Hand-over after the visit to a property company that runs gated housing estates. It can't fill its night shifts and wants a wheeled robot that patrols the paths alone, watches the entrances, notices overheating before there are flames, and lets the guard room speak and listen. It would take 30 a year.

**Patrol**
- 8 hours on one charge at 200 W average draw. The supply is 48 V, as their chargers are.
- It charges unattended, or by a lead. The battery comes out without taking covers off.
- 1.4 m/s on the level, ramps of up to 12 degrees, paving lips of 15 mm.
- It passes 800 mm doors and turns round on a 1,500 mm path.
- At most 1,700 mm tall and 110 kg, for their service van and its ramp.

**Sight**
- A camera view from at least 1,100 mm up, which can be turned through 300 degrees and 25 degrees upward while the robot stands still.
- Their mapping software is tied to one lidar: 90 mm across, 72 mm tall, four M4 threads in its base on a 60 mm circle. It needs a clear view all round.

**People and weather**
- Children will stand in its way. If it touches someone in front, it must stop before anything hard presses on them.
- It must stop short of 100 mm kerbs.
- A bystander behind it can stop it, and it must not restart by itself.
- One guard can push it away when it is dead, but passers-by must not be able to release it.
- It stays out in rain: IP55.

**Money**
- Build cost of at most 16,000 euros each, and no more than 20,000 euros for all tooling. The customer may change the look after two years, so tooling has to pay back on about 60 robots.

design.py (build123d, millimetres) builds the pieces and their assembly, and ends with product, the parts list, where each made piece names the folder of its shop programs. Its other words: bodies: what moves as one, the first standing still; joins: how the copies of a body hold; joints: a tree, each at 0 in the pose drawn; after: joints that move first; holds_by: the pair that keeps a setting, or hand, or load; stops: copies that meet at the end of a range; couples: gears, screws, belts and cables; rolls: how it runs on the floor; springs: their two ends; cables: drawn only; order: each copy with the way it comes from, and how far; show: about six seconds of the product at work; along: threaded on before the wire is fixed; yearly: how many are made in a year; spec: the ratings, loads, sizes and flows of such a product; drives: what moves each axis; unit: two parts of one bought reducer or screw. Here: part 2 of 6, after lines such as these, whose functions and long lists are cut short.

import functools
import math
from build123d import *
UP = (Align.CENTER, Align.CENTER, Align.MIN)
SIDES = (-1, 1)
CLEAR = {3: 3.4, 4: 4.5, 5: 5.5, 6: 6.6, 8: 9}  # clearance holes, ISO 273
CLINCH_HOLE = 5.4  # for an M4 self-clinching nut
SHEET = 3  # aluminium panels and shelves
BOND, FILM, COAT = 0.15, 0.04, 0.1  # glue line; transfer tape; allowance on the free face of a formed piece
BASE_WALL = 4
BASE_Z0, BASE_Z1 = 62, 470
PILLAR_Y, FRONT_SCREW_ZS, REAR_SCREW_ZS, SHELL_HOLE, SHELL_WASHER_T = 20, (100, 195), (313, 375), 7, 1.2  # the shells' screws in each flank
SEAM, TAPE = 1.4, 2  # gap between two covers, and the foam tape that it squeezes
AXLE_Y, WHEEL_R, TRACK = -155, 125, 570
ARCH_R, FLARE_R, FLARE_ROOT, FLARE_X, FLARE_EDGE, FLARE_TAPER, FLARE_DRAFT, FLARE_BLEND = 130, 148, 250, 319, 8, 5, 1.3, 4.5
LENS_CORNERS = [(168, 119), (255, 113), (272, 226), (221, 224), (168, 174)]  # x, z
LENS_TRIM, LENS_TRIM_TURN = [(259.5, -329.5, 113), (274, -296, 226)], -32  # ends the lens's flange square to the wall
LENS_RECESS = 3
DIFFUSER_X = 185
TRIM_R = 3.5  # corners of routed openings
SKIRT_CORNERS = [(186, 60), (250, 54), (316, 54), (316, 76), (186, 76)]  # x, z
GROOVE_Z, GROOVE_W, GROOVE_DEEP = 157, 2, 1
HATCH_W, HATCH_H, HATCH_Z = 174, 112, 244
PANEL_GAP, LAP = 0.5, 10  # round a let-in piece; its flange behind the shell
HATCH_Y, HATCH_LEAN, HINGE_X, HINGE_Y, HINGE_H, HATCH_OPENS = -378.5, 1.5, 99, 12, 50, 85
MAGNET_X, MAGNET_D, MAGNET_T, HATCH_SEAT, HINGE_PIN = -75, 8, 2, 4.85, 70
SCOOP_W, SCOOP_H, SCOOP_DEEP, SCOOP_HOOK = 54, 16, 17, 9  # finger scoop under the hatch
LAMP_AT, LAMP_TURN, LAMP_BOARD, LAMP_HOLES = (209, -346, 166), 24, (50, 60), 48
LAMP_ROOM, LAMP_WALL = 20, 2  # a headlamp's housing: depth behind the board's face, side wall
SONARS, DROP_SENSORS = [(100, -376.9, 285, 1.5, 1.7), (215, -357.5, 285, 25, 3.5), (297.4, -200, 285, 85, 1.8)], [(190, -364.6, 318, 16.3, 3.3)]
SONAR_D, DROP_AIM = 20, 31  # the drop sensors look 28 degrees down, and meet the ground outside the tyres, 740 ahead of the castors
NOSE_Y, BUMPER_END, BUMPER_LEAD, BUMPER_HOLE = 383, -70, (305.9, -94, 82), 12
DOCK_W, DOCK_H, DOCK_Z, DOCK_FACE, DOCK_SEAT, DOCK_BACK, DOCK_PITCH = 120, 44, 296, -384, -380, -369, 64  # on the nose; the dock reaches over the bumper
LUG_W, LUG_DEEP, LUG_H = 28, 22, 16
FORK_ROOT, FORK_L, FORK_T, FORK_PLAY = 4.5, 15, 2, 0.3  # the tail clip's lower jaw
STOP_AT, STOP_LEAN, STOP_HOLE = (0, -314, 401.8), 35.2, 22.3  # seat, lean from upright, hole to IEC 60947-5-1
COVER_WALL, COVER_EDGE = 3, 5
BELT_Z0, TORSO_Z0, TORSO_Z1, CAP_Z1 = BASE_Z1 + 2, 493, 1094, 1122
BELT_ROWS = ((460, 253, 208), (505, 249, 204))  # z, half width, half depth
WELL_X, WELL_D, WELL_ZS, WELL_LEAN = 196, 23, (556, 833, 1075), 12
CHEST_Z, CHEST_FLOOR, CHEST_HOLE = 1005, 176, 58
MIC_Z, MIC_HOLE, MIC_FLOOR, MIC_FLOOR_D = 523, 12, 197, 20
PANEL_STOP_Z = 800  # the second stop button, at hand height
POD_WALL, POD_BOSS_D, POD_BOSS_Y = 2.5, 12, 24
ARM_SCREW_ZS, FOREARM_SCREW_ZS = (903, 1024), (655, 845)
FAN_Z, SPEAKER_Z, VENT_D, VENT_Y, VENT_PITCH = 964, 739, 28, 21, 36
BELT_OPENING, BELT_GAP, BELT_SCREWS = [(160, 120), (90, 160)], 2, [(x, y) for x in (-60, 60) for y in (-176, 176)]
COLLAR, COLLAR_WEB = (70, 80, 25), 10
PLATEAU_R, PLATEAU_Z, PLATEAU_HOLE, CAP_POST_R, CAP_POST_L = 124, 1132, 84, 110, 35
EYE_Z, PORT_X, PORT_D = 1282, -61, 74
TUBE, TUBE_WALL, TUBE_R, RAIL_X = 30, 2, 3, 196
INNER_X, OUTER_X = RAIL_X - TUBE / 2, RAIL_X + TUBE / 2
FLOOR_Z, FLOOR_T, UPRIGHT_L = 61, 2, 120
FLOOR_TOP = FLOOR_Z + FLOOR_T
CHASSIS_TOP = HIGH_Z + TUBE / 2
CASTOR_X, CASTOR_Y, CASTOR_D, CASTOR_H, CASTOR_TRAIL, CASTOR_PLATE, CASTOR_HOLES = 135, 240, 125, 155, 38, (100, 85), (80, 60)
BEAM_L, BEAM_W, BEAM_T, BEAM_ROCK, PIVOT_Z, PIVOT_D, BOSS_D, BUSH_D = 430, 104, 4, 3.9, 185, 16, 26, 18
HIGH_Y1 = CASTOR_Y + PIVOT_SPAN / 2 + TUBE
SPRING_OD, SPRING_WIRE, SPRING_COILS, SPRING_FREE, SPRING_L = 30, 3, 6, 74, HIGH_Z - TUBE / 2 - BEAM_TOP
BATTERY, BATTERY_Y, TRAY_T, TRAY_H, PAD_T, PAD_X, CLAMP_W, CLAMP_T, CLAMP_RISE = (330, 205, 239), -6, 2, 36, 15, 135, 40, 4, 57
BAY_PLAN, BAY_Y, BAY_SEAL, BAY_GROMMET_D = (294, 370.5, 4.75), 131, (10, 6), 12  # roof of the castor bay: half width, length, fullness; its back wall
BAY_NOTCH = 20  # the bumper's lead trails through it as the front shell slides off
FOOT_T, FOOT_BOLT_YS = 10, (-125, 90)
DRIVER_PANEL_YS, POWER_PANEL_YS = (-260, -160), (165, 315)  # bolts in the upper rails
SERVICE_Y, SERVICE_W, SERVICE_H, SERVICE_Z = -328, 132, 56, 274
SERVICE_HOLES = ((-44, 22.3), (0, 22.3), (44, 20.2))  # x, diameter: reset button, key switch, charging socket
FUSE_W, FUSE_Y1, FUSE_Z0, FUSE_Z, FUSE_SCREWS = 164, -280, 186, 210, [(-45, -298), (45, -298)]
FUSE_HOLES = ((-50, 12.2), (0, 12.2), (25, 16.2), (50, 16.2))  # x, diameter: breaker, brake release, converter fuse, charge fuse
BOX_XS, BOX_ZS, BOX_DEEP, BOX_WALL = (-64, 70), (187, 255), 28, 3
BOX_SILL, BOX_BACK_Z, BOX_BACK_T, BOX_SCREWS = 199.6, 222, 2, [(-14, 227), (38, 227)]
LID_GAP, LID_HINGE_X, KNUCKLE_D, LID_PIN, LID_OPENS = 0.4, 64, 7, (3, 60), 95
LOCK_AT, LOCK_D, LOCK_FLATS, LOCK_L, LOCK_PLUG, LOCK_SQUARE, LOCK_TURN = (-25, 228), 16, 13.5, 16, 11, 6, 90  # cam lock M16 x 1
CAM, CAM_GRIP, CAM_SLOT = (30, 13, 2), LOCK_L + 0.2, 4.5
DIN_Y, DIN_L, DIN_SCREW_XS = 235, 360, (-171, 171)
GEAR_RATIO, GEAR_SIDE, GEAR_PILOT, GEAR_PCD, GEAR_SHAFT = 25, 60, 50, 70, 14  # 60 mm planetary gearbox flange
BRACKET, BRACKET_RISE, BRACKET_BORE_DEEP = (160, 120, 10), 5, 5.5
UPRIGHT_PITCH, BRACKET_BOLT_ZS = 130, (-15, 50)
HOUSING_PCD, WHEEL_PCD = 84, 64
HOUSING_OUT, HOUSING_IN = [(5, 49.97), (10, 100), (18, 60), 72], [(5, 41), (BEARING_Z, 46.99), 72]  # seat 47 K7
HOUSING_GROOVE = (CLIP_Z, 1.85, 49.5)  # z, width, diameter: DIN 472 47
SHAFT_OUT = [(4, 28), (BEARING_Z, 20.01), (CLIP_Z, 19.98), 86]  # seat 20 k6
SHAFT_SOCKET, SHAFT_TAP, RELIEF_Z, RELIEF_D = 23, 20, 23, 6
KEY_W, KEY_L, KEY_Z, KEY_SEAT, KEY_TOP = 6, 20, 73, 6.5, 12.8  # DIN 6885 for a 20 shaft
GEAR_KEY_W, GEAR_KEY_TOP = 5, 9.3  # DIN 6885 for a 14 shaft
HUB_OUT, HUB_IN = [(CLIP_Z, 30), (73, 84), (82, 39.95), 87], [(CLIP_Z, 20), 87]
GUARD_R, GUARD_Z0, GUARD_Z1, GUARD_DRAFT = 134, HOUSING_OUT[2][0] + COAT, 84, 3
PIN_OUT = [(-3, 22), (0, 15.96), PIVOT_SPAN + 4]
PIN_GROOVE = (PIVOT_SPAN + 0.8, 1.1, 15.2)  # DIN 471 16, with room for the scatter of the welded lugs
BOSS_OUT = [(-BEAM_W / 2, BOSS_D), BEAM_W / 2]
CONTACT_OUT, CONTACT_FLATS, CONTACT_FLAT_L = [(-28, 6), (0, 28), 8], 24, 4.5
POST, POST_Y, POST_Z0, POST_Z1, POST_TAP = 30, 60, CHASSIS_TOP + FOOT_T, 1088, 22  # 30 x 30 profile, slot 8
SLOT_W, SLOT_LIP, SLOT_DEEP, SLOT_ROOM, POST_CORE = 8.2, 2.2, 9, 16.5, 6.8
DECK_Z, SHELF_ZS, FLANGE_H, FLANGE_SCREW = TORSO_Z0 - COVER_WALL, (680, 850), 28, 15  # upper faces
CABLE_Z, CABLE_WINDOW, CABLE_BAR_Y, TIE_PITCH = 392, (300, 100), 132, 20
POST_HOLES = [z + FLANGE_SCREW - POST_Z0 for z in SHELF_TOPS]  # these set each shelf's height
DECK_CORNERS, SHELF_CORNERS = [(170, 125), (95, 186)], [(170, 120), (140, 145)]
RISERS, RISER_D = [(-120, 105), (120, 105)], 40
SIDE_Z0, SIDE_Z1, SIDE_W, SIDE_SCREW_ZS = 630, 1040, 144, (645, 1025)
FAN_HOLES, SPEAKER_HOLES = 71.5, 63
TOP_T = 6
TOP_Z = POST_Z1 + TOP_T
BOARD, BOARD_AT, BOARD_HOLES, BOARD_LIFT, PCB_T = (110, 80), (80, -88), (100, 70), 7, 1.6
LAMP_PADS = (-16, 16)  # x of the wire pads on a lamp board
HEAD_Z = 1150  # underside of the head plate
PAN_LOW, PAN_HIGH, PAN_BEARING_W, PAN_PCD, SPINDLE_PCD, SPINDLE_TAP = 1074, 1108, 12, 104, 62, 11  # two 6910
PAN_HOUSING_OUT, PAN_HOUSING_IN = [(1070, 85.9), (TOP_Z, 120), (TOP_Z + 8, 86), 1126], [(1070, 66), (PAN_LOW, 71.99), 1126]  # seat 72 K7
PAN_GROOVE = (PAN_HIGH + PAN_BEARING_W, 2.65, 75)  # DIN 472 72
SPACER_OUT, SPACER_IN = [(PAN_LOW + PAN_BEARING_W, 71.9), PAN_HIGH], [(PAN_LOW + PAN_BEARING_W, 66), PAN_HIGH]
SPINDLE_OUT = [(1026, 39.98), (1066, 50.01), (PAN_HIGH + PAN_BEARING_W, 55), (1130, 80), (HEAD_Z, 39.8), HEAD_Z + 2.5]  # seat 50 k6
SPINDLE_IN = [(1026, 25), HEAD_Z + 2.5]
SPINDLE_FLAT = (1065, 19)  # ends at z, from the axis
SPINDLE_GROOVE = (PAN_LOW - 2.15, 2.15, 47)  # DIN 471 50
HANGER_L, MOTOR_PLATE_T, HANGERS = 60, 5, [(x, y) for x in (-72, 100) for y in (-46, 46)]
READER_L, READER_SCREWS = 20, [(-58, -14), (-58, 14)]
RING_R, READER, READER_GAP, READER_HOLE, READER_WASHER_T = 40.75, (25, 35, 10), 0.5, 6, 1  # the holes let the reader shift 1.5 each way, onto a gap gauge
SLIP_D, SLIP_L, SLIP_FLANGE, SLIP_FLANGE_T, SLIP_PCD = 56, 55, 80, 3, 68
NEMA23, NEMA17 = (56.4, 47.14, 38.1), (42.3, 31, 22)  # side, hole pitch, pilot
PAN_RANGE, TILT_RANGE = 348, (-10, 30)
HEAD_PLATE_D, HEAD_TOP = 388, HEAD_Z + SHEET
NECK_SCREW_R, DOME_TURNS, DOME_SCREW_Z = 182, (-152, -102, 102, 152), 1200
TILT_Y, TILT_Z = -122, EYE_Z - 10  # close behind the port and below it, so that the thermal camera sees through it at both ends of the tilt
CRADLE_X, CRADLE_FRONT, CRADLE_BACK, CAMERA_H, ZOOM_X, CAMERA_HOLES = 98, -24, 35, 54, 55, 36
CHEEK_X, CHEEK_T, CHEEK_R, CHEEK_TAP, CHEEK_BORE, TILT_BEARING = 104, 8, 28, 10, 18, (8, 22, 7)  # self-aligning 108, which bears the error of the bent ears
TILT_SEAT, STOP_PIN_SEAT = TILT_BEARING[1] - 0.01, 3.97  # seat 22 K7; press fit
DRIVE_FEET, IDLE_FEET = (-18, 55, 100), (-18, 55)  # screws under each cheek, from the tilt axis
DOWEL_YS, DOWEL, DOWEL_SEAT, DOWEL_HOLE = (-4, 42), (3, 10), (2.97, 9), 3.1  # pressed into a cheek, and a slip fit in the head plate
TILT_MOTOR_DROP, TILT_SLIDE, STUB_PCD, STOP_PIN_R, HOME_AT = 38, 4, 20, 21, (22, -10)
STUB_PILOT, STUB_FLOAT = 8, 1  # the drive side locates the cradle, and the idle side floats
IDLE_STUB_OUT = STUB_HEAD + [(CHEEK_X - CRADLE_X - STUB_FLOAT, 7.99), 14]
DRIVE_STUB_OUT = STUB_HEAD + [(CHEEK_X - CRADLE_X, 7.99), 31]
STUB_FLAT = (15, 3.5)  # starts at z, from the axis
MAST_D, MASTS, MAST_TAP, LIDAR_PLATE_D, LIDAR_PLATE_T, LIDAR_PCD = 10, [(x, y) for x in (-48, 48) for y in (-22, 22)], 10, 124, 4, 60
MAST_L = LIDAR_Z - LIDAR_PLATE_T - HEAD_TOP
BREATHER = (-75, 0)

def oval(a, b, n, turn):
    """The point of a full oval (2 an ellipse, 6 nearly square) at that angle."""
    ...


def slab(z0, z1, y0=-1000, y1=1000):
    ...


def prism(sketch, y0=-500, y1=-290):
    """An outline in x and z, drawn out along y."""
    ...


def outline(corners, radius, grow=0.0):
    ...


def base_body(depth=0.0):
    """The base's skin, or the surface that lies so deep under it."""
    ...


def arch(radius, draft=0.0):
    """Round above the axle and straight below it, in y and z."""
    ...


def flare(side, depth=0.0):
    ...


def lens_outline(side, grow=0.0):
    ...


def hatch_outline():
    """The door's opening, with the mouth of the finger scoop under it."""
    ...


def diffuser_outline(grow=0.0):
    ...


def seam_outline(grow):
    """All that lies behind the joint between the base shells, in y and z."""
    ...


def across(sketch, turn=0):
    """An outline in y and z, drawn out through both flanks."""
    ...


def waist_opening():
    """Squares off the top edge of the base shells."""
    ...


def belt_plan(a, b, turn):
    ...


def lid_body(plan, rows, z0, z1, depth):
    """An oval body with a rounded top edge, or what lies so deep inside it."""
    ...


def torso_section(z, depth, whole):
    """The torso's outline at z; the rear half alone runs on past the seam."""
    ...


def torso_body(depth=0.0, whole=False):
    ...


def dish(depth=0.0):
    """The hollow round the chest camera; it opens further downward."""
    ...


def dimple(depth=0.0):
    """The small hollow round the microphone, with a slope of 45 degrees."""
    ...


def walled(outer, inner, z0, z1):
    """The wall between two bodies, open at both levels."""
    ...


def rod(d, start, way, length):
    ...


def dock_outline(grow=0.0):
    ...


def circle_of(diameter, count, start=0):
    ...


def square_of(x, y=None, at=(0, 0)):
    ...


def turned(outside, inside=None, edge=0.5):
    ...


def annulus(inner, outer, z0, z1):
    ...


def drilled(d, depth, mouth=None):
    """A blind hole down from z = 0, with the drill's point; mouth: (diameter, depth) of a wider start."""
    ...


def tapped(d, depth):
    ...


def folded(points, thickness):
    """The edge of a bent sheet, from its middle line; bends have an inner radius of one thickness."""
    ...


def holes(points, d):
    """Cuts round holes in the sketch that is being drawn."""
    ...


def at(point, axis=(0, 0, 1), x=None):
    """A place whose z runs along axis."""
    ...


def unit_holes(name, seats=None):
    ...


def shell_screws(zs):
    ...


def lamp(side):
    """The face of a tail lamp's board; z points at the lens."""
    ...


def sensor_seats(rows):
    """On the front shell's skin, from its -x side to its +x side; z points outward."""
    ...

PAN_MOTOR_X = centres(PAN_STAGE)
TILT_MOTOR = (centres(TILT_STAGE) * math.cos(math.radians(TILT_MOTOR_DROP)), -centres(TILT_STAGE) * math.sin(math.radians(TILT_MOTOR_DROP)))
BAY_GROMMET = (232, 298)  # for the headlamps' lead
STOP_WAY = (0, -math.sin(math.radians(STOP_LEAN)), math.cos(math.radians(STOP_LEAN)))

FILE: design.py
# ================================================================ castor beam
def make_castor_beam():
    """A channel that rocks on the pivot pin, so that all four wheels keep the ground."""
    wide, rise = (BEAM_W - BEAM_T) / 2, PIVOT_Z - CASTOR_H
    with BuildPart() as beam:
        with BuildSketch(Plane.YZ):
            add(folded([(-wide, rise + 22), (-wide, BEAM_T / 2), (wide, BEAM_T / 2), (wide, rise + 22)], BEAM_T))
        extrude(amount=BEAM_L / 2, both=True)
        with BuildSketch(Plane.XZ):
            Polygon((-BEAM_L / 2, 0), (BEAM_L / 2, 0), (BEAM_L / 2, 24), (40, rise + 22), (-40, rise + 22), (-BEAM_L / 2, 24), align=None)
            holes([(0, rise)], BOSS_D + 0.3)
        extrude(amount=BEAM_W, both=True, mode=Mode.INTERSECT)
        for side in SIDES:
            with Locations(*square_of(*CASTOR_HOLES, (side * CASTOR_X, 0))):
                Hole(CLEAR[8] / 2)
            with Locations((side * RAIL_X, 0)):
                Hole(CLEAR[6] / 2)
    return beam.part


def make_beam_boss():
    with BuildPart() as boss:
        add(turned(BOSS_OUT, [(BOSS_OUT[0][0], BUSH_D), BOSS_OUT[-1]]))
    return boss.part


def make_pivot_pin():
    z, wide, d = PIN_GROOVE
    with BuildPart() as pin:
        add(turned(PIN_OUT))
        add(annulus(d, 30, z, z + wide), mode=Mode.SUBTRACT)
    return pin.part


def make_beam_spring():
    with BuildPart() as spring:
        add(annulus(SPRING_OD - 2 * SPRING_WIRE, SPRING_OD, 0, SPRING_L))
    return spring.part


# ================================================================ wheel drive
BRACKET_BOLTS = [(s * UPRIGHT_PITCH / 2, z) for s in SIDES for z in BRACKET_BOLT_ZS]
GUARD_HOLES = [([(0, 0)], HOUSING_OUT[2][1] + 2), (circle_of(HOUSING_PCD, 4), 12), (circle_of(HOUSING_PCD, 4, 45), CLEAR[4])]


def make_drive_bracket():
    """One bore centres both the gearbox and the bearing housing."""
    with BuildPart() as bracket:
        with BuildSketch():
            with Locations((0, BRACKET_RISE)):
                RectangleRounded(*BRACKET[:2], 10)
            holes([(0, 0)], GEAR_PILOT)
            holes(BRACKET_BOLTS, CLEAR[8])
            holes(circle_of(HOUSING_PCD, 4), 6)
        extrude(amount=BRACKET[2])
        with Locations(*((x, y, BRACKET[2]) for x, y in circle_of(GEAR_PCD, 4, 45))):
            CounterBoreHole(CLEAR[5] / 2, 5, BRACKET_BORE_DEEP)
        with Locations((0, 0, BRACKET[2])):
            CounterSinkHole(GEAR_PILOT / 2, GEAR_PILOT / 2 + 0.4, counter_sink_angle=90)
    return bracket.part


def make_bearing_housing():
    z, wide, d = HOUSING_GROOVE
    with BuildPart() as housing:
        add(turned(HOUSING_OUT, HOUSING_IN))
        add(annulus(45, d, z, z + wide), mode=Mode.SUBTRACT)
        with Locations(*circle_of(HOUSING_PCD, 4)):
            Hole(CLEAR[6] / 2, 100)
        with Locations(*circle_of(HOUSING_PCD, 4, 45)):  # M4, for the wheel guard
            Hole(2, 100)
    return housing.part


def guard_body(depth=0.0):
    with BuildPart() as body:
        with BuildSketch(Plane.XY.offset(GUARD_Z0 + depth)):
            with Locations((0, -WHEEL_R / 3)):
                SlotCenterToCenter(2 * WHEEL_R / 3, 2 * (GUARD_R - depth), rotation=90)
        extrude(amount=GUARD_Z1 - GUARD_Z0 + 10, taper=-GUARD_DRAFT)
        fillet(body.faces().sort_by(Axis.Z)[0].edges(), 9 - depth)
    return body.part


def make_wheel_guard():
    """Keeps the tyre's spray, and fingers, out of the base."""
    with BuildPart() as guard:
        add(guard_body() & slab(0, GUARD_Z1, BASE_Z0 - WHEEL_R))
        add(guard_body(COVER_WALL), mode=Mode.SUBTRACT)
        for points, d in GUARD_HOLES:
            with Locations(*points):
                Hole(d / 2, GUARD_Z1)
    return guard.part


def make_wheel_shaft():
    start, end = SHAFT_OUT[0][0], SHAFT_OUT[-1]
    with BuildPart() as shaft:
        add(turned(SHAFT_OUT))
        with Locations(at((0, 0, start), (0, 0, -1))):
            add(drilled(GEAR_SHAFT, SHAFT_SOCKET), mode=Mode.SUBTRACT)
        with Locations((0, 0, start)):
            Cone(GEAR_SHAFT / 2 + 0.5, GEAR_SHAFT / 2, 0.5, align=UP, mode=Mode.SUBTRACT)
            Box(GEAR_KEY_TOP, GEAR_KEY_W, RELIEF_Z - start, align=(Align.MIN, Align.CENTER, Align.MIN), mode=Mode.SUBTRACT)
        add(rod(RELIEF_D, (0, 0, RELIEF_Z), (1, 0, 0), 20), mode=Mode.SUBTRACT)  # the slotting tool runs out here
        with Locations((0, 0, end)):
            add(tapped(8, SHAFT_TAP), mode=Mode.SUBTRACT)
        with BuildSketch(Plane.YZ.offset(KEY_SEAT)):
            with Locations((0, KEY_Z)):
                SlotOverall(KEY_L, KEY_W, rotation=90)
        extrude(amount=10, mode=Mode.SUBTRACT)
    return shaft.part


def make_wheel_hub():
    with BuildPart() as hub:
        add(turned(HUB_OUT, HUB_IN, edge=0.8))
        Box(KEY_TOP, KEY_W, 200, align=(Align.MIN, Align.CENTER, Align.MIN), mode=Mode.SUBTRACT)
        with Locations(*circle_of(WHEEL_PCD, 4, 45)):
            Hole(4, 100)
    return hub.part


def make_dock_contact():
    with BuildPart() as contact:
        add(turned(CONTACT_OUT))
        with PolarLocations(CONTACT_FLATS / 2, 2):  # two flats key it in the dock block
            Box(5, 20, CONTACT_FLAT_L, align=(Align.MIN, Align.CENTER, Align.MIN), mode=Mode.SUBTRACT)
    return contact.part


# ================================================================ panels, posts and decks
def make_driver_panel():
    """Carries the motor drivers; its tongue stands behind the hatch with reset button, main switch and charging socket."""
    y0, y1 = DRIVER_PANEL_YS[0] - 15, DRIVER_PANEL_YS[1] + 15
    with BuildPart() as panel:
        with BuildSketch():
            with Locations((0, (y0 + y1) / 2)):
                RectangleRounded(2 * OUTER_X, y1 - y0, 8)
            holes([(s * RAIL_X, y) for s in SIDES for y in DRIVER_PANEL_YS], CLEAR[5])
            holes(unit_holes("Motor driver"), CLINCH_HOLE)
        extrude(amount=SHEET)
        with BuildSketch(Plane.YZ):
            add(folded([(y0, SHEET / 2), (SERVICE_Y + SHEET / 2, SHEET / 2), (SERVICE_Y + SHEET / 2, SERVICE_H)], SHEET))
        extrude(amount=SERVICE_W / 2, both=True)
        with Locations(*FUSE_SCREWS):
            Hole(CLEAR[4] / 2)
        for x, d in SERVICE_HOLES:
            add(rod(d, (x, SERVICE_Y, SERVICE_Z - CHASSIS_TOP), (0, 1, 0), SHEET), mode=Mode.SUBTRACT)
    return panel.part


def make_fuse_panel():
    """Hangs under the driver panel's tongue with breaker, brake release and fuses; drawn upside down."""
    with BuildPart() as panel:
        with BuildSketch(Plane.YZ):
            add(folded([(FUSE_Y1, SHEET / 2), (SERVICE_Y + SHEET / 2, SHEET / 2), (SERVICE_Y + SHEET / 2, CHASSIS_TOP - FUSE_Z0)], SHEET))
        extrude(amount=FUSE_W / 2, both=True)
        with Locations(*FUSE_SCREWS):
            Hole(CLINCH_HOLE / 2)
        for x, d in FUSE_HOLES:
            add(rod(d, (-x, SERVICE_Y, CHASSIS_TOP - FUSE_Z), (0, 1, 0), SHEET), mode=Mode.SUBTRACT)
        for x, z in BOX_SCREWS:
            add(rod(CLINCH_HOLE, (-x, SERVICE_Y, CHASSIS_TOP - z), (0, 1, 0), SHEET), mode=Mode.SUBTRACT)
    return panel.part


LID_HINGE = (LID_HINGE_X, BOX_ZS[1] - LID_PIN[1], BOX_DEEP - KNUCKLE_D / 2)  # the pin's lower end


def make_switch_box():
    """Stands on the fuse panel, with z outward and y up. Its screws lie inside, behind the locked lid."""
    (left, right), (low, high), corner = BOX_XS, BOX_ZS, (Align.MIN, Align.MIN, Align.MIN)
    with BuildPart() as box:
        with BuildSketch():
            with Locations(((left + right) / 2, (low + high) / 2)):
                RectangleRounded(right - left, high - low, BOX_WALL)
                Rectangle(right - left - 2 * BOX_WALL, high - low - 2 * BOX_WALL, mode=Mode.SUBTRACT)
        extrude(amount=BOX_DEEP)
        wide, roof = right - left - 2 * BOX_WALL, high - BOX_WALL
        with Locations((left + BOX_WALL, BOX_BACK_Z, 0)):
            Box(wide, roof - BOX_BACK_Z, BOX_BACK_T, align=corner)
        with Locations((left + BOX_WALL, low, BOX_DEEP - KNUCKLE_D)):  # the sill lifts the lid clear of the hatch's scoop
            Box(wide, BOX_SILL - low, KNUCKLE_D, align=corner)
        with Locations((left + BOX_WALL, BOX_SILL, BOX_DEEP - 2 * BOX_WALL)):  # the lid shuts on this ledge
            Box(BOX_WALL, roof - BOX_SILL, BOX_WALL, align=corner)
        with Locations((LID_HINGE_X, BOX_SILL, BOX_DEEP - KNUCKLE_D)):  # room for the knuckle
            Box(KNUCKLE_D, roof - BOX_SILL, KNUCKLE_D, align=corner, mode=Mode.SUBTRACT)
        with Locations((LOCK_AT[0] + CAM[1] / 2 + LID_GAP - CAM[0], roof, BOX_DEEP - CAM_GRIP + LID_GAP - CAM_SLOT)):  # the cam turns into this slot
            Box(CAM[0], BOX_WALL, CAM_SLOT, align=corner, mode=Mode.SUBTRACT)
        add(rod(LID_PIN[0] + 0.1, LID_HINGE, (0, 1, 0), LID_PIN[1]), mode=Mode.SUBTRACT)
        with Locations(*BOX_SCREWS):
            Hole(CLEAR[4] / 2)
    return box.part


def make_switch_lid():
    """Lies flush in the box, so that it leaves no edge to lever."""
    left, low, high = BOX_XS[0] + BOX_WALL + LID_GAP, BOX_SILL + LID_GAP, BOX_ZS[1] - BOX_WALL - LID_GAP
    with BuildPart() as lid:
        with BuildSketch(Plane.XY.offset(BOX_DEEP)):
            with Locations((left, low)):
                Rectangle(LID_HINGE_X - left, high - low, align=(Align.MIN, Align.MIN))
        extrude(amount=-BOX_WALL)
        add(rod(KNUCKLE_D, (LID_HINGE_X, low, LID_HINGE[2]), (0, 1, 0), high - low))
        add(rod(LID_PIN[0] + 0.4, LID_HINGE, (0, 1, 0), LID_PIN[1]), mode=Mode.SUBTRACT)
        with BuildSketch(Plane((*LOCK_AT, BOX_DEEP))):  # two flats key the lock's barrel
            Circle(LOCK_D / 2 + 0.15)
            Rectangle(LOCK_FLATS + 0.3, 2 * LOCK_D, mode=Mode.INTERSECT)
        extrude(amount=-BOX_WALL, mode=Mode.SUBTRACT)
    return lid.part


def make_power_panel():
    """Roof and back wall of the castor bay, drawn upside down; the power modules stand on its dry side."""
    edge, wide, tall = [oval(*BAY_PLAN, math.radians(24 + 5.5 * k)) for k in range(25)], BAY_PLAN[0] - 0.5, CHASSIS_TOP + SHEET - FLOOR_TOP - 1
    flat = BAY_Y + 2 * SHEET
    with BuildPart() as panel:
        with BuildSketch(Plane.YZ):
            add(folded([(flat + SHEET, SHEET / 2), (BAY_Y + SHEET / 2, SHEET / 2), (BAY_Y + SHEET / 2, tall)], SHEET))
        extrude(amount=wide, both=True)
        with BuildSketch():
            with BuildLine():
                for k in range(0, len(edge) - 1, 2):
                    ThreePointArc(*edge[k:k + 3])
                Polyline(edge[-1], (-wide, flat + SHEET), (wide, flat + SHEET), edge[0])
            make_face()
            holes([(s * RAIL_X, y) for s in SIDES for y in POWER_PANEL_YS], CLEAR[5])
            holes([(x, DIN_Y) for x in DIN_SCREW_XS], CLINCH_HOLE)
            holes([(-BAY_GROMMET[0], BAY_GROMMET[1])], BAY_GROMMET_D)
        extrude(amount=SHEET)
        with BuildSketch(Plane.XZ.offset(-flat - 2)):  # round the frame, and the bumper's lead
            with Locations((-RAIL_X, 0), (RAIL_X, 0)):
                Rectangle(TUBE + 4, 2 * tall)
            with Locations((0, tall)):
                Rectangle(2 * RAIL_X, 2 * TUBE)
            with Locations((wide, tall)):
                Rectangle(2 * BAY_NOTCH, 2 * TUBE)
        extrude(amount=4 * SHEET, mode=Mode.SUBTRACT)
    return panel.part


def make_foot_bar():
    with BuildPart() as bar:
        with BuildSketch():
            with Locations((0, sum(FOOT_BOLT_YS) / 2)):
                RectangleRounded(TUBE, FOOT_BOLT_YS[1] - FOOT_BOLT_YS[0] + 28, 4)
            holes([(0, y) for y in FOOT_BOLT_YS], CLEAR[8])
            holes([(0, BATTERY_Y)], 6)
        extrude(amount=FOOT_T)
        with Locations(*(at((0, s * POST_Y, 0), (0, 0, -1)) for s in SIDES)):
            CounterSinkHole(CLEAR[8] / 2, 9, counter_sink_angle=90)
    return bar.part


def post_outline():
    """The profile's outer line: four T-slots between chamfered corners."""
    face, lip, floor = POST / 2, POST / 2 - SLOT_LIP, POST / 2 - SLOT_DEEP
    half = [(floor, floor - 1.4), (SLOT_ROOM / 2 + 1.4, SLOT_ROOM / 2), (lip, SLOT_ROOM / 2), (lip, SLOT_W / 2), (face, SLOT_W / 2), (face, face - 1)]
    side = [(x, -y) for x, y in half[::-1]] + half
    return [p for turn in (lambda x, y: (x, y), lambda x, y: (-y, x), lambda x, y: (-x, -y), lambda x, y: (y, -x)) for p in (turn(*q) for q in side)]


def make_post():
    length = POST_Z1 - POST_Z0
    with BuildPart() as post:
        with BuildSketch():
            Polygon(*post_outline(), align=None)
            holes([(0, 0)], POST_CORE)
        extrude(amount=length)
        with Locations((0, 0, 0), (0, 0, length - POST_TAP)):
            Cylinder(4, POST_TAP, align=UP, mode=Mode.SUBTRACT)
        with Locations(*(at((0, 0, z), (1, 0, 0)) for z in POST_HOLES)):
            Hole(CLEAR[4] / 2, POST)
    return post.part


def deck(corners, cuts):
    """A shelf with two flanges that stand against the posts; cuts: (points, diameter)."""
    wide, edge = INNER_X - SHEET / 2, POST_Y + POST / 2
    quarter = corners + [(-x, y) for x, y in corners[::-1]]
    with BuildPart() as shelf:
        with BuildSketch(Plane.XZ):
            add(folded([(-wide, FLANGE_H + SHEET), (-wide, SHEET / 2), (wide, SHEET / 2), (wide, FLANGE_H + SHEET)], SHEET))
        extrude(amount=edge, both=True)
        with BuildSketch() as plan:
            Polygon(*quarter, *((-x, -y) for x, y in quarter), align=None)
            fillet(plan.vertices(), 10)
        extrude(amount=SHEET)
        for points, d in cuts:
            with Locations(*points):
                Hole(d / 2)
        for side in SIDES:
            add(rod(CLINCH_HOLE, (-INNER_X, side * POST_Y, SHEET + FLANGE_SCREW), (1, 0, 0), 2 * INNER_X), mode=Mode.SUBTRACT)
    return shelf.part


UPPER_UNITS = ("Network switch", "Router", "Stepper driver", "Loom block")


def make_cable_shelf():
    """A ladder over the battery. Each lead between tail and nose is tied to its three bars; the ties are not drawn"""
    ties = [(k * TIE_PITCH, y) for k in range(-7, 8) for y in (-CABLE_BAR_Y, 0, CABLE_BAR_Y)]
    with BuildPart() as shelf:
        add(deck(SHELF_CORNERS, [(ties, 5)]))
        with BuildSketch():
            with GridLocations(0, CABLE_BAR_Y, 1, 2):
                RectangleRounded(*CABLE_WINDOW, 15)
        extrude(amount=SHEET, mode=Mode.SUBTRACT)
    return shelf.part


def make_mid_deck():
    return deck(DECK_CORNERS, [(RISERS, RISER_D), (BELT_SCREWS + unit_holes("Inertial unit") + unit_holes("Amplifier"), CLINCH_HOLE)])


def make_computer_shelf():
    return deck(SHELF_CORNERS, [(RISERS, RISER_D), (unit_holes("Computer"), CLEAR[4]), ([(x, y) for x in (-46, 46) for y in (-90, 0, 90)], 76)])


def make_upper_shelf():
    return deck(SHELF_CORNERS, [(RISERS, RISER_D), ([p for name in UPPER_UNITS for p in unit_holes(name)], CLINCH_HOLE), (square_of(*BOARD_HOLES, BOARD_AT), 4.2)])


def make_fan_collar():
    """Joins a fan to the vents in the torso panels, which squeeze it."""
    with BuildPart() as collar:
        with BuildSketch():
            RectangleRounded(COLLAR[0] + 2 * COLLAR_WEB, COLLAR[1] + 2 * COLLAR_WEB, VENT_D / 2 + COLLAR_WEB)
            RectangleRounded(*COLLAR[:2], VENT_D / 2, mode=Mode.SUBTRACT)
        extrude(amount=COLLAR[2])
    return collar.part


POD_SCREWS = [(s * POD_BOSS_Y, z) for zs in (ARM_SCREW_ZS, FOREARM_SCREW_ZS) for s, z in zip(SIDES, zs)]  # y, z on the +x flank


def make_side_plate():
    """Spans two posts behind a pod, with the fan and the loudspeaker on its inner face."""
    with BuildPart() as plate:
        with BuildSketch():
            with Locations((0, (SIDE_Z0 + SIDE_Z1) / 2)):
                RectangleRounded(SIDE_W, SIDE_Z1 - SIDE_Z0, 8)
            holes([(s * POST_Y, z) for s in SIDES for z in SIDE_SCREW_ZS], CLEAR[5])
            holes(POD_SCREWS, CLINCH_HOLE)
            holes([(0, FAN_Z)], 76)
            holes([(0, SPEAKER_Z)], 70)
            holes(square_of(FAN_HOLES, at=(0, FAN_Z)) + square_of(SPEAKER_HOLES, at=(0, SPEAKER_Z)), CLEAR[4])
        extrude(amount=SHEET)
    return plate.part


CAP_POSTS = circle_of(2 * CAP_POST_R, 4, -90)  # the first carries the pan stop


def make_top_deck():
    quarter = [(OUTER_X, POST_Y + POST / 2), (110, POST_Y + POST / 2), (30, CAP_POST_R + 15)]
    half = quarter + [(-x, y) for x, y in quarter[::-1]]
    with BuildPart() as plate:
        with BuildSketch() as plan:
            Polygon(*half, *((-x, -y) for x, y in half), align=None)
            fillet(plan.vertices(), 8)
            holes([(0, 0)], 86.2)
            holes(square_of(2 * RAIL_X, 2 * POST_Y), CLEAR[8])
            holes(circle_of(PAN_PCD, 4, 45), 5)
            holes(HANGERS, CLEAR[6])
            holes(CAP_POSTS, CLEAR[4])
            holes([(-155, 0), (155, 0)], 56)
        extrude(amount=TOP_T)
    return plate.part


# ================================================================ head pan
def make_pan_housing():
    z, wide, d = PAN_GROOVE
    with BuildPart() as housing:
        add(turned(PAN_HOUSING_OUT, PAN_HOUSING_IN))
        add(annulus(70, d, z, z + wide), mode=Mode.SUBTRACT)
        with Locations(*((x, y, TOP_Z) for x, y in circle_of(PAN_PCD, 4, 45))):
            Hole(CLEAR[5] / 2, 20)
    return housing.part


def make_pan_spacer():
    with BuildPart() as spacer:
        add(turned(SPACER_OUT, SPACER_IN))
    return spacer.part


def make_pan_spindle():
    z, wide, d = SPINDLE_GROOVE
    with BuildPart() as spindle:
        add(turned(SPINDLE_OUT, SPINDLE_IN))
        add(annulus(d, 52, z, z + wide), mode=Mode.SUBTRACT)
        with Locations(*((x, y, HEAD_Z) for x, y in circle_of(SPINDLE_PCD, 4, 45))):
            add(tapped(5, SPINDLE_TAP), mode=Mode.SUBTRACT)
        with Locations((SPINDLE_FLAT[1], 0, SPINDLE_FLAT[0])):  # for the set screws of pulley and encoder
            Box(5, 20, 50, align=(Align.MIN, Align.CENTER, Align.MAX), mode=Mode.SUBTRACT)
    return spindle.part


def make_motor_plate():
    """Its slots let the motor slide to tension the belt."""
    with BuildPart() as plate:
        with BuildSketch():
            with Locations((26, 0)):
                RectangleRounded(220, 114, 10)
            holes([(0, 0)], 44)
            holes(circle_of(SLIP_PCD, 3), 4)
            holes(HANGERS, CLEAR[6])
            holes(READER_SCREWS, READER_HOLE)
            with Locations((PAN_MOTOR_X, 0)):
                SlotCenterToCenter(4, NEMA23[2] + 0.4, mode=Mode.SUBTRACT)
            with Locations(*square_of(NEMA23[1], at=(PAN_MOTOR_X, 0))):
                SlotCenterToCenter(4, CLEAR[5], mode=Mode.SUBTRACT)
        extrude(amount=MOTOR_PLATE_T)
    return plate.part


# ================================================================ inside the head
def round_the_head(turn, r):
    """The point so many degrees from the window."""
    return r * math.sin(math.radians(turn)), -r * math.cos(math.radians(turn))


CHEEK_SCREWS = [(s * (CHEEK_X + CHEEK_T / 2), TILT_Y + y) for s, feet in ((1, DRIVE_FEET), (-1, IDLE_FEET)) for y in feet[1:]]
CHEEK_DOWELS = [(s * (CHEEK_X + CHEEK_T / 2), TILT_Y + y) for s in SIDES for y in DOWEL_YS]
NECK_SCREWS = [round_the_head(t, NECK_SCREW_R) for t in DOME_TURNS] + [(s * (CHEEK_X + CHEEK_T / 2), TILT_Y + DRIVE_FEET[0]) for s in SIDES]


def make_head_plate():
    with BuildPart() as plate:
        with BuildSketch():
            Circle(HEAD_PLATE_D / 2)
            holes([(0, 0)], 40)
            holes(circle_of(SPINDLE_PCD, 4, 45), CLEAR[5])
            holes(MASTS + CHEEK_SCREWS + NECK_SCREWS + [(0, -CAP_POST_R)], CLEAR[4])
            holes(unit_holes("Head hub") + unit_holes("Head block"), CLINCH_HOLE)
            holes(CHEEK_DOWELS, DOWEL_HOLE)
            holes([BREATHER], 8)
        extrude(amount=SHEET)
    return plate.part


def cheek(corners, feet, dowels):
    """An upright of the tilt axis, drawn in y and z about that axis; the bearing goes in from z = 0."""
    with BuildPart() as plate:
        with BuildSketch() as shape:
            Polygon(*corners, align=None)
            fillet([v for v in shape.vertices() if v.Y > corners[0][1] + 1], 14)
            holes([(0, 0)], CHEEK_BORE)
        extrude(amount=CHEEK_T)
        Cylinder(TILT_SEAT / 2, TILT_BEARING[2], align=UP, mode=Mode.SUBTRACT)
        Cone(TILT_SEAT / 2 + 0.4, TILT_SEAT / 2, 0.4, align=UP, mode=Mode.SUBTRACT)
        with Locations(*(at((y, HEAD_TOP - TILT_Z, CHEEK_T / 2), (0, -1, 0)) for y in feet)):
            add(tapped(4, CHEEK_TAP), mode=Mode.SUBTRACT)
        with Locations(*(at((y, HEAD_TOP - TILT_Z, CHEEK_T / 2), (0, -1, 0)) for y in dowels)):
            add(drilled(*DOWEL_SEAT), mode=Mode.SUBTRACT)
    return plate.part


def make_drive_cheek():
    foot, back = HEAD_TOP - TILT_Z, TILT_MOTOR[0] + 30
    with BuildPart() as plate:
        add(cheek([(-CHEEK_R, foot), (back, foot), (back, TILT_MOTOR[1] + 28), (22, 22), (-22, 22)], DRIVE_FEET, DOWEL_YS))
        with BuildSketch():  # the motor slides to tension the belt
            for points, d in (([TILT_MOTOR], NEMA17[2] + 1), (square_of(NEMA17[1], at=TILT_MOTOR), CLEAR[3])):
                with Locations(*points):
                    SlotCenterToCenter(TILT_SLIDE, d, rotation=-TILT_MOTOR_DROP)
        extrude(amount=CHEEK_T, mode=Mode.SUBTRACT)
    return plate.part


def make_idle_cheek():
    foot = HEAD_TOP - TILT_Z
    with BuildPart() as plate:
        add(cheek([(-IDLE_FEET[1] - 13, foot), (CHEEK_R, foot), (CHEEK_R, 30), (-CHEEK_R, 30)], [-y for y in IDLE_FEET], [-y for y in DOWEL_YS]))
        with Locations((0, STOP_PIN_R)):
            Hole(STOP_PIN_SEAT / 2, 20)
        with Locations((-HOME_AT[0], HOME_AT[1])):
            Hole(4, 20)
    return plate.part


def make_cradle():
    """Carries both cameras about their centre of mass; the stop pin runs in the curved slot of an ear."""
    wide, ear = CRADLE_X - SHEET / 2, CAMERA_H / 2 + SHEET
    with BuildPart() as cradle:
        with BuildSketch(Plane.XZ):
            add(folded([(-wide, 2 * ear), (-wide, SHEET / 2), (wide, SHEET / 2), (wide, 2 * ear)], SHEET))
        extrude(amount=CRADLE_BACK, both=True)
        with BuildSketch(Plane.YZ) as side:
            Polygon((CRADLE_FRONT, 0), (CRADLE_BACK, 0), (CRADLE_BACK, 10), (22, ear), (22, 2 * ear), (-22, 2 * ear), (-22, ear), (CRADLE_FRONT, 10), align=None)
            fillet(side.vertices().group_by(Axis.Y)[-1], 8)
            holes([(y, ear + z) for y, z in circle_of(STUB_PCD, 3, 90)], CLEAR[3])
            holes([(0, ear)], STUB_PILOT)
            SlotArc(Edge.make_circle(STOP_PIN_R, Plane((0, ear, 0)), 90 + TILT_RANGE[0], 90 + TILT_RANGE[1]), 4.6, mode=Mode.SUBTRACT)
        extrude(amount=CRADLE_X, both=True, mode=Mode.INTERSECT)
        with Locations(*((x, s * CAMERA_HOLES / 2) for x in (PORT_X, ZOOM_X) for s in SIDES)):
            Hole(CLEAR[3] / 2)
    return cradle.part


def stub(steps):
    with BuildPart() as axle:
        add(turned(steps, edge=0.3))
        with Locations(*circle_of(STUB_PCD, 3, 90)):
            Hole(1.5, 10)
    return axle.part


def make_idle_stub():
    return stub(IDLE_STUB_OUT)


def make_drive_stub():
    with BuildPart() as axle:
        add(stub(DRIVE_STUB_OUT))
        with Locations((STUB_FLAT[1], 0, STUB_FLAT[0])):  # for the pulley's set screw
            Box(5, 10, 20, align=(Align.MIN, Align.CENTER, Align.MIN), mode=Mode.SUBTRACT)
    return axle.part


def make_lidar_mast():
    with BuildPart() as mast:
        Cylinder(MAST_D / 2, MAST_L, align=UP)
        with Locations(at((0, 0, 0), (0, 0, -1)), at((0, 0, MAST_L))):
            add(tapped(4, MAST_TAP), mode=Mode.SUBTRACT)
    return mast.part


def make_lidar_plate():
    with BuildPart() as plate:
        with BuildSketch():
            Circle(LIDAR_PLATE_D / 2)
            holes([(0, 0)], 30)
            holes(MASTS + circle_of(LIDAR_PCD, 4), CLEAR[4])
        extrude(amount=LIDAR_PLATE_T)
    return plate.part


# ================================================================ circuit boards
def board(size, screws):
    with BuildPart() as laminate:
        with BuildSketch():
            Rectangle(*size)
            holes(screws, 3.2)
        extrude(amount=PCB_T)
    return laminate.part


def make_interface_board():
    return board(BOARD, square_of(*BOARD_HOLES))


def make_lamp_board():
    return board(LAMP_BOARD, [(0, s * LAMP_HOLES / 2) for s in SIDES])


# ================================================================ base covers: vacuum formed ABS and printed inlays
def flared_body(depth=0.0, turn=0):
    """turn: 180 for the front shell's frame."""
    with BuildPart() as body:
        add([base_body(depth), *(flare(side, depth).rotate(Axis.Z, turn) for side in SIDES)])
        add(slab(BASE_Z0 - 10, TORSO_Z0), mode=Mode.INTERSECT)
        wall = body.faces().filter_by(GeomType.BSPLINE).sort_by(SortBy.AREA)[-1]
        fillet([e for e in wall.edges() if abs(e.center().X) > FLARE_ROOT and BASE_Z0 < e.center().Z < WHEEL_R + FLARE_R], FLARE_BLEND + depth)
    return body.part.solid()


@functools.cache
def base_wall(turn=0):
    """The whole forming that a shell is cut from, with its wheel arches."""
    with BuildPart() as wall:
        add(walled(flared_body(0, turn), flared_body(BASE_WALL, turn), BASE_Z0, BASE_Z1))
        add(across(arch(ARCH_R), turn), mode=Mode.SUBTRACT)
        with BuildSketch(Plane.XY.offset(BASE_Z1)):
            add(waist_opening())
        extrude(amount=2 * BASE_WALL, both=True, mode=Mode.SUBTRACT)
    return wall.part


def make_rear_shell():
    reach = LENS_CORNERS[0][0] + 2
    with BuildPart() as shell:
        add(base_wall())
        add(across(seam_outline(-SEAM / 2)), mode=Mode.INTERSECT)
        add([prism(opening) for opening in (lens_outline(-1), lens_outline(1), hatch_outline(), diffuser_outline())], mode=Mode.SUBTRACT)
        groove = Solid.make_box(2 * reach, 40, GROOVE_W, Plane((-reach, -400, GROOVE_Z - GROOVE_W / 2)))
        add(groove.cut(base_body(GROOVE_DEEP)), mode=Mode.SUBTRACT)  # the bumper line between the lenses
        add(rod(STOP_HOLE, Vector(STOP_AT) + Vector(STOP_WAY) * 5, -Vector(STOP_WAY), 15), mode=Mode.SUBTRACT)
        with Locations(*shell_screws(REAR_SCREW_ZS)):
            Cylinder(SHELL_HOLE / 2, 4 * BASE_WALL, mode=Mode.SUBTRACT)
    return shell.part

def make_front_shell():  # drawn with its nose toward -y
    with BuildPart() as shell:
        add(base_wall(180))
        add(across(seam_outline(SEAM / 2), 180), mode=Mode.SUBTRACT)
        add([prism(opening) for opening in (lens_outline(-1), lens_outline(1), dock_outline())], mode=Mode.SUBTRACT)
        with Locations(Rot(0, 0, 180)), Locations(*shell_screws(FRONT_SCREW_ZS)):
            Cylinder(SHELL_HOLE / 2, 4 * BASE_WALL, mode=Mode.SUBTRACT)
        with Locations(*sensor_seats(SONARS + DROP_SENSORS)):
            Cylinder(SONAR_D / 2, 4 * BASE_WALL, mode=Mode.SUBTRACT)
        with Locations(at(BUMPER_LEAD, (1, 0, 0))):
            Cylinder(BUMPER_HOLE / 2, 4 * BASE_WALL, mode=Mode.SUBTRACT)
    return shell.part


def inlay(face, flange, thick=2.5, recess=0.0):
    """Fills an opening of the tail, with a flange that is bonded behind the shell."""
    with BuildPart() as piece:
        add(base_body(recess) & prism(face))
        add(base_body(BASE_WALL + BOND) & prism(flange))
        add(base_body(BASE_WALL + BOND + thick), mode=Mode.SUBTRACT)
    return piece.part


@functools.cache
def make_right_lens():
    with BuildPart() as lens:
        add(inlay(lens_outline(1, -PANEL_GAP), lens_outline(1, LAP / 2), 2, LENS_RECESS))
        low, high = map(Vector, LENS_TRIM)
        split(bisect_by=Plane(low, z_dir=(high - low).cross(Vector(1, 0, 0).rotate(Axis.Z, LENS_TRIM_TURN))), keep=Keep.BOTTOM)
        add(Solid.make_box(high.X - 2, 200, TORSO_Z0, Plane((0, high.Y - 203, 0))), mode=Mode.INTERSECT)
        for side in SIDES:
            foot = lamp(1) * Pos(0, side * LAMP_HOLES / 2)
            add(base_body(BASE_WALL) & foot * rod(7.5, (0, 0, 0), (0, 0, 1), 40))
            add(foot * rod(2.3, (0, 0, 0), (0, 0, 1), 9.5), mode=Mode.SUBTRACT)
    return lens.part


def make_left_lens():
    with BuildPart() as lens:
        add(mirror(make_right_lens(), Plane.YZ, mode=Mode.PRIVATE))
    return lens.part


def lamp_cup(grow, deep, clear):
    """What lies behind a lens, to that depth behind its board, and so far clear of the upper rail's end."""
    back = lamp(1) * Solid.make_box(300, 300, 100, Plane((-150, -150, -deep)))
    rail = Solid.make_box(OUTER_X + clear, 100, 100, Plane((0, -HIGH_Y1 - 3 - clear, CHASSIS_TOP - TUBE - clear)))
    return (prism(lens_outline(1, grow), y1=-270) & back).cut(rail)


@functools.cache
def make_right_lamp_housing():
    """Shuts a headlamp off from the castor bay. It is bonded round the lens with butyl, which parts under warm air."""
    room = LAP / 2 + PANEL_GAP
    with BuildPart() as housing:
        add(lamp_cup(room + LAMP_WALL, LAMP_ROOM + SHEET, 2) & base_body(BASE_WALL + BOND))
        add(lamp_cup(room, LAMP_ROOM, 2 + LAMP_WALL), mode=Mode.SUBTRACT)
        with Locations(*(lamp(1) * Pos(x, 0, -LAMP_ROOM) for x in LAMP_PADS)):
            Hole(BAY_GROMMET_D / 2, 2 * SHEET)
    return housing.part


def make_left_lamp_housing():
    with BuildPart() as housing:
        add(mirror(make_right_lamp_housing(), Plane.YZ, mode=Mode.PRIVATE))
    return housing.part


def make_diffuser():
    with BuildPart() as trim:
        add(inlay(diffuser_outline(-PANEL_GAP), diffuser_outline(LAP / 2)))
        with Locations((0, -350, BASE_Z0)):
            Box(2 * DIFFUSER_X, 100, 100, align=UP, mode=Mode.INTERSECT)
    return trim.part


@functools.cache
def make_right_skirt():
    """The black lip under a corner."""
    with BuildPart() as lip:
        add(base_body(BASE_WALL + BOND) & prism(outline(SKIRT_CORNERS, 2), y1=-306))
        add(base_body(BASE_WALL + BOND + 3), mode=Mode.SUBTRACT)
    return lip.part


def make_left_skirt():
    with BuildPart() as lip:
        add(mirror(make_right_skirt(), Plane.YZ, mode=Mode.PRIVATE))
    return lip.part


def make_shell_lug():
    """Bonded inside the nose while that stands on the chassis; it slides onto the roof of the castor bay, and rests there."""
    with BuildPart() as lug:
        with BuildSketch(Plane.XZ):
            Polygon((0, 0), (LUG_DEEP - 4, 0), (LUG_DEEP, 2), (LUG_DEEP, LUG_H - 4), (LUG_DEEP - 4, LUG_H), (0.4, LUG_H), align=None)
        extrude(amount=LUG_W / 2, both=True)
    return lug.part


def make_tail_clip():
    """Bonded inside the diffuser; its fork slides onto the floor's edge."""
    slot = -FLOOR_T - FORK_PLAY
    with BuildPart() as clip:
        add(make_shell_lug())
        with BuildSketch(Plane.XZ):
            Polygon((0, 0), (0, BASE_Z0 - FLOOR_TOP), (3, slot - FORK_T), (FORK_L, slot - FORK_T), (FORK_L, slot - 1), (FORK_L - 3, slot), (FORK_ROOT, slot), (FORK_ROOT, 0), align=None)
        extrude(amount=LUG_W / 2, both=True)
    return clip.part


def make_hatch():
    """Swings out on a gooseneck, so that no hinge shows; y runs inward from its face."""
    with BuildPart() as door:
        with BuildSketch(Plane.XZ):
            RectangleRounded(HATCH_W - 2 * PANEL_GAP, HATCH_H - 2 * PANEL_GAP, TRIM_R + 2)
        extrude(amount=-BASE_WALL)
        with Locations((HINGE_X, HINGE_Y)):
            Cylinder(17.6, HATCH_H, mode=Mode.SUBTRACT)  # clears the shell's edge
        with BuildSketch(Plane((HINGE_X, HINGE_Y, 0))):
            SlotArc(Edge.make_circle(24.5, Plane.XY, 97, 197), 7)
            with Locations(Rot(0, 0, 97) * Pos(12.25, 0)):
                Rectangle(24.5, 6)
            Circle(4)
            holes([(0, 0)], 4.4)
        extrude(amount=HINGE_H / 2, both=True)
        add(rod(MAGNET_D + 6, (MAGNET_X, HATCH_SEAT, 0), (0, -1, 0), 2))  # the door shuts on this pad
        add(rod(MAGNET_D + 0.2, (MAGNET_X, HATCH_SEAT, 0), (0, -1, 0), MAGNET_T + 0.1), mode=Mode.SUBTRACT)
    return door.part


def make_hatch_frame():
    seat, thick = HATCH_SEAT, 3
    with BuildPart() as frame:
        with BuildSketch(Plane.XZ.offset(-seat)):
            with Locations((4, 0)):
                RectangleRounded(HATCH_W + 2 * LAP + 8, HATCH_H + 2 * LAP, 8)
            with Locations((3, 0)):
                RectangleRounded(HATCH_W - 6, HATCH_H - 12, 3, mode=Mode.SUBTRACT)
        extrude(amount=-thick)
        with Locations((0, seat, (SCOOP_HOOK - SCOOP_H - HATCH_H) / 2)):  # the scoop lets a fingertip in behind the door's edge
            Box(SCOOP_W + 4, SCOOP_DEEP + 2 - seat, SCOOP_H + SCOOP_HOOK + 4, align=(Align.CENTER, Align.MIN, Align.CENTER))
        with BuildSketch(Plane.YZ):
            with Locations((0, (SCOOP_HOOK - SCOOP_H - HATCH_H) / 2)):
                RectangleRounded(2 * SCOOP_DEEP, SCOOP_H + SCOOP_HOOK, 8)
        extrude(amount=SCOOP_W / 2, both=True, mode=Mode.SUBTRACT)
        add(rod(MAGNET_D + 10, (MAGNET_X, seat, 0), (0, 1, 0), 5))
        add(rod(MAGNET_D + 0.2, (MAGNET_X, seat, 0), (0, 1, 0), MAGNET_T + 0.1), mode=Mode.SUBTRACT)
        for side in SIDES:
            with BuildSketch(Plane.XY.offset(side * (HINGE_H / 2 + 0.4))):
                with Locations((HINGE_X, (seat + HINGE_Y) / 2)):
                    Rectangle(12, HINGE_Y - seat)
                with Locations((HINGE_X, HINGE_Y)):
                    Circle(6)
            extrude(amount=side * (9.6 if side > 0 else 12))
        add(rod(4.1, (HINGE_X, HINGE_Y, -HINGE_PIN / 2), (0, 0, 1), HINGE_PIN), mode=Mode.SUBTRACT)  # blind below
    return frame.part


def make_dock_block():
    """Holds the two charging contacts in the nose."""
    with BuildPart() as block:
        add(prism(dock_outline(-PANEL_GAP), DOCK_FACE, DOCK_BACK))
        add(base_body(BASE_WALL + BOND) & prism(dock_outline(LAP), DOCK_FACE, DOCK_BACK))
        with BuildSketch(Plane.XZ.offset(-DOCK_SEAT)):
            with Locations(*((side * DOCK_PITCH / 2, DOCK_Z) for side in SIDES)):
                RectangleRounded(CONTACT_FLATS + 0.6, CONTACT_OUT[1][1] + 0.6, 7)
        extrude(amount=DOCK_SEAT - DOCK_FACE, mode=Mode.SUBTRACT)
        for side in SIDES:
            add(rod(CLEAR[6], (side * DOCK_PITCH / 2, DOCK_FACE, DOCK_Z), (0, 1, 0), 30), mode=Mode.SUBTRACT)
    return block.part


# ================================================================ torso covers
def belt_body(depth=0.0, z0=BELT_Z0):
    return lid_body(belt_plan, BELT_ROWS, z0, TORSO_Z0, depth)


def belt_opening():
    """Lies on the mid deck and close round the posts, where the fans' air leaks down into the base."""
    near, far = POST_Y - POST / 2 - BELT_GAP, POST_Y + POST / 2 + BELT_GAP
    quarter = [(INNER_X + BELT_GAP, near), (OUTER_X + BELT_GAP, near), (OUTER_X + BELT_GAP, far), (BELT_OPENING[0][0], far), *BELT_OPENING]
    half = quarter + [(-x, y) for x, y in quarter[::-1]]
    return outline(half + [(-x, -y) for x, y in half], TRIM_R)


def make_waist_belt():
    """Screwed to the mid deck. It stands clear over both base shells and stays on when they come off; a lip seal closes the gap."""
    with BuildPart() as belt:
        add(belt_body())
        add(belt_body(COVER_WALL, BELT_Z0 - 5), mode=Mode.SUBTRACT)
        with BuildSketch(Plane.XY.offset(TORSO_Z0)):
            add(belt_opening())
            with Locations(*BELT_SCREWS):
                Circle(CLEAR[4] / 2)
        extrude(amount=-COVER_WALL, mode=Mode.SUBTRACT)
    return belt.part


def panel_body(depth=0.0):
    return torso_body(depth).cut(dish(depth), dimple(depth))


# Holes of a torso panel under the pods: side, y, z, diameter.
PANEL_VENTS = [(s, -VENT_Y, z + k * VENT_PITCH / 2, VENT_D) for s in SIDES for z in (FAN_Z, SPEAKER_Z) for k in SIDES]
PANEL_VENTS += [(1 if y < 0 else -1, -POD_BOSS_Y, z, POD_BOSS_D + 3) for y, z in POD_SCREWS]


def well_hole(side, z):
    """On the panel's skin over a screw well; z leans outward, so that the hole leaves no feather edge."""
    point = torso_body().find_intersection_points(Axis((side * WELL_X, -300, z), (0, 1, 0)))[0][0]
    return Plane(point, z_dir=Vector(0, -1, 0).rotate(Axis.Z, side * WELL_LEAN))


def make_torso_panel():
    """Front and rear are the same piece; in front, a plug shuts the stop button's hole."""
    with BuildPart() as panel:
        add(panel_body() & slab(TORSO_Z0 + SEAM, TORSO_Z1 - SEAM, y1=-SEAM / 2))
        add(panel_body(COVER_WALL), mode=Mode.SUBTRACT)
        with Locations(*(well_hole(s, z) for s in SIDES for z in WELL_ZS)):
            Cylinder(WELL_D / 2, 50, mode=Mode.SUBTRACT)
        add([rod(d, (0, -90, z), (0, -1, 0), 150) for z, d in ((CHEST_Z, CHEST_HOLE), (MIC_Z, MIC_HOLE), (PANEL_STOP_Z, STOP_HOLE))], mode=Mode.SUBTRACT)
        add([rod(d, (s * 200, y, z), (s, 0, 0), 60) for s, y, z, d in PANEL_VENTS], mode=Mode.SUBTRACT)
    return panel.part


def screw_well(z):
    """A cup that is bonded behind a panel's hole and bears on a post; it serves left and right."""
    face = POST_Y + POST / 2
    with BuildPart() as well:
        add(rod(WELL_D + 4, (WELL_X, -face, 0), (0, -1, 0), 110))
        flange = rod(WELL_D + 12, (WELL_X, -face, 0), (0, -1, 0), 110)
        add(flange.cut(Solid.extrude(Face(torso_section(z, COVER_WALL + 4, False)).translate((0, 0, -z - 30)), (0, 0, 60))))
        add(Solid.extrude(Face(torso_section(z, COVER_WALL + 0.45, False)).translate((0, 0, -z - 30)), (0, 0, 60)), mode=Mode.INTERSECT)
        add(slab(-WELL_D / 2 - 2.2, WELL_D / 2 + 2.2), mode=Mode.INTERSECT)  # leaves room for the cap's seal
        add(rod(WELL_D - 0.5, (WELL_X, -face - 3, 0), (0, -1, 0), 110), mode=Mode.SUBTRACT)
        add(rod(CLEAR[5], (WELL_X, -face, 0), (0, -1, 0), 3), mode=Mode.SUBTRACT)
    return well.part


def make_low_well():
    return screw_well(WELL_ZS[0])


def make_middle_well():
    return screw_well(WELL_ZS[1])


def make_high_well():
    return screw_well(WELL_ZS[2])
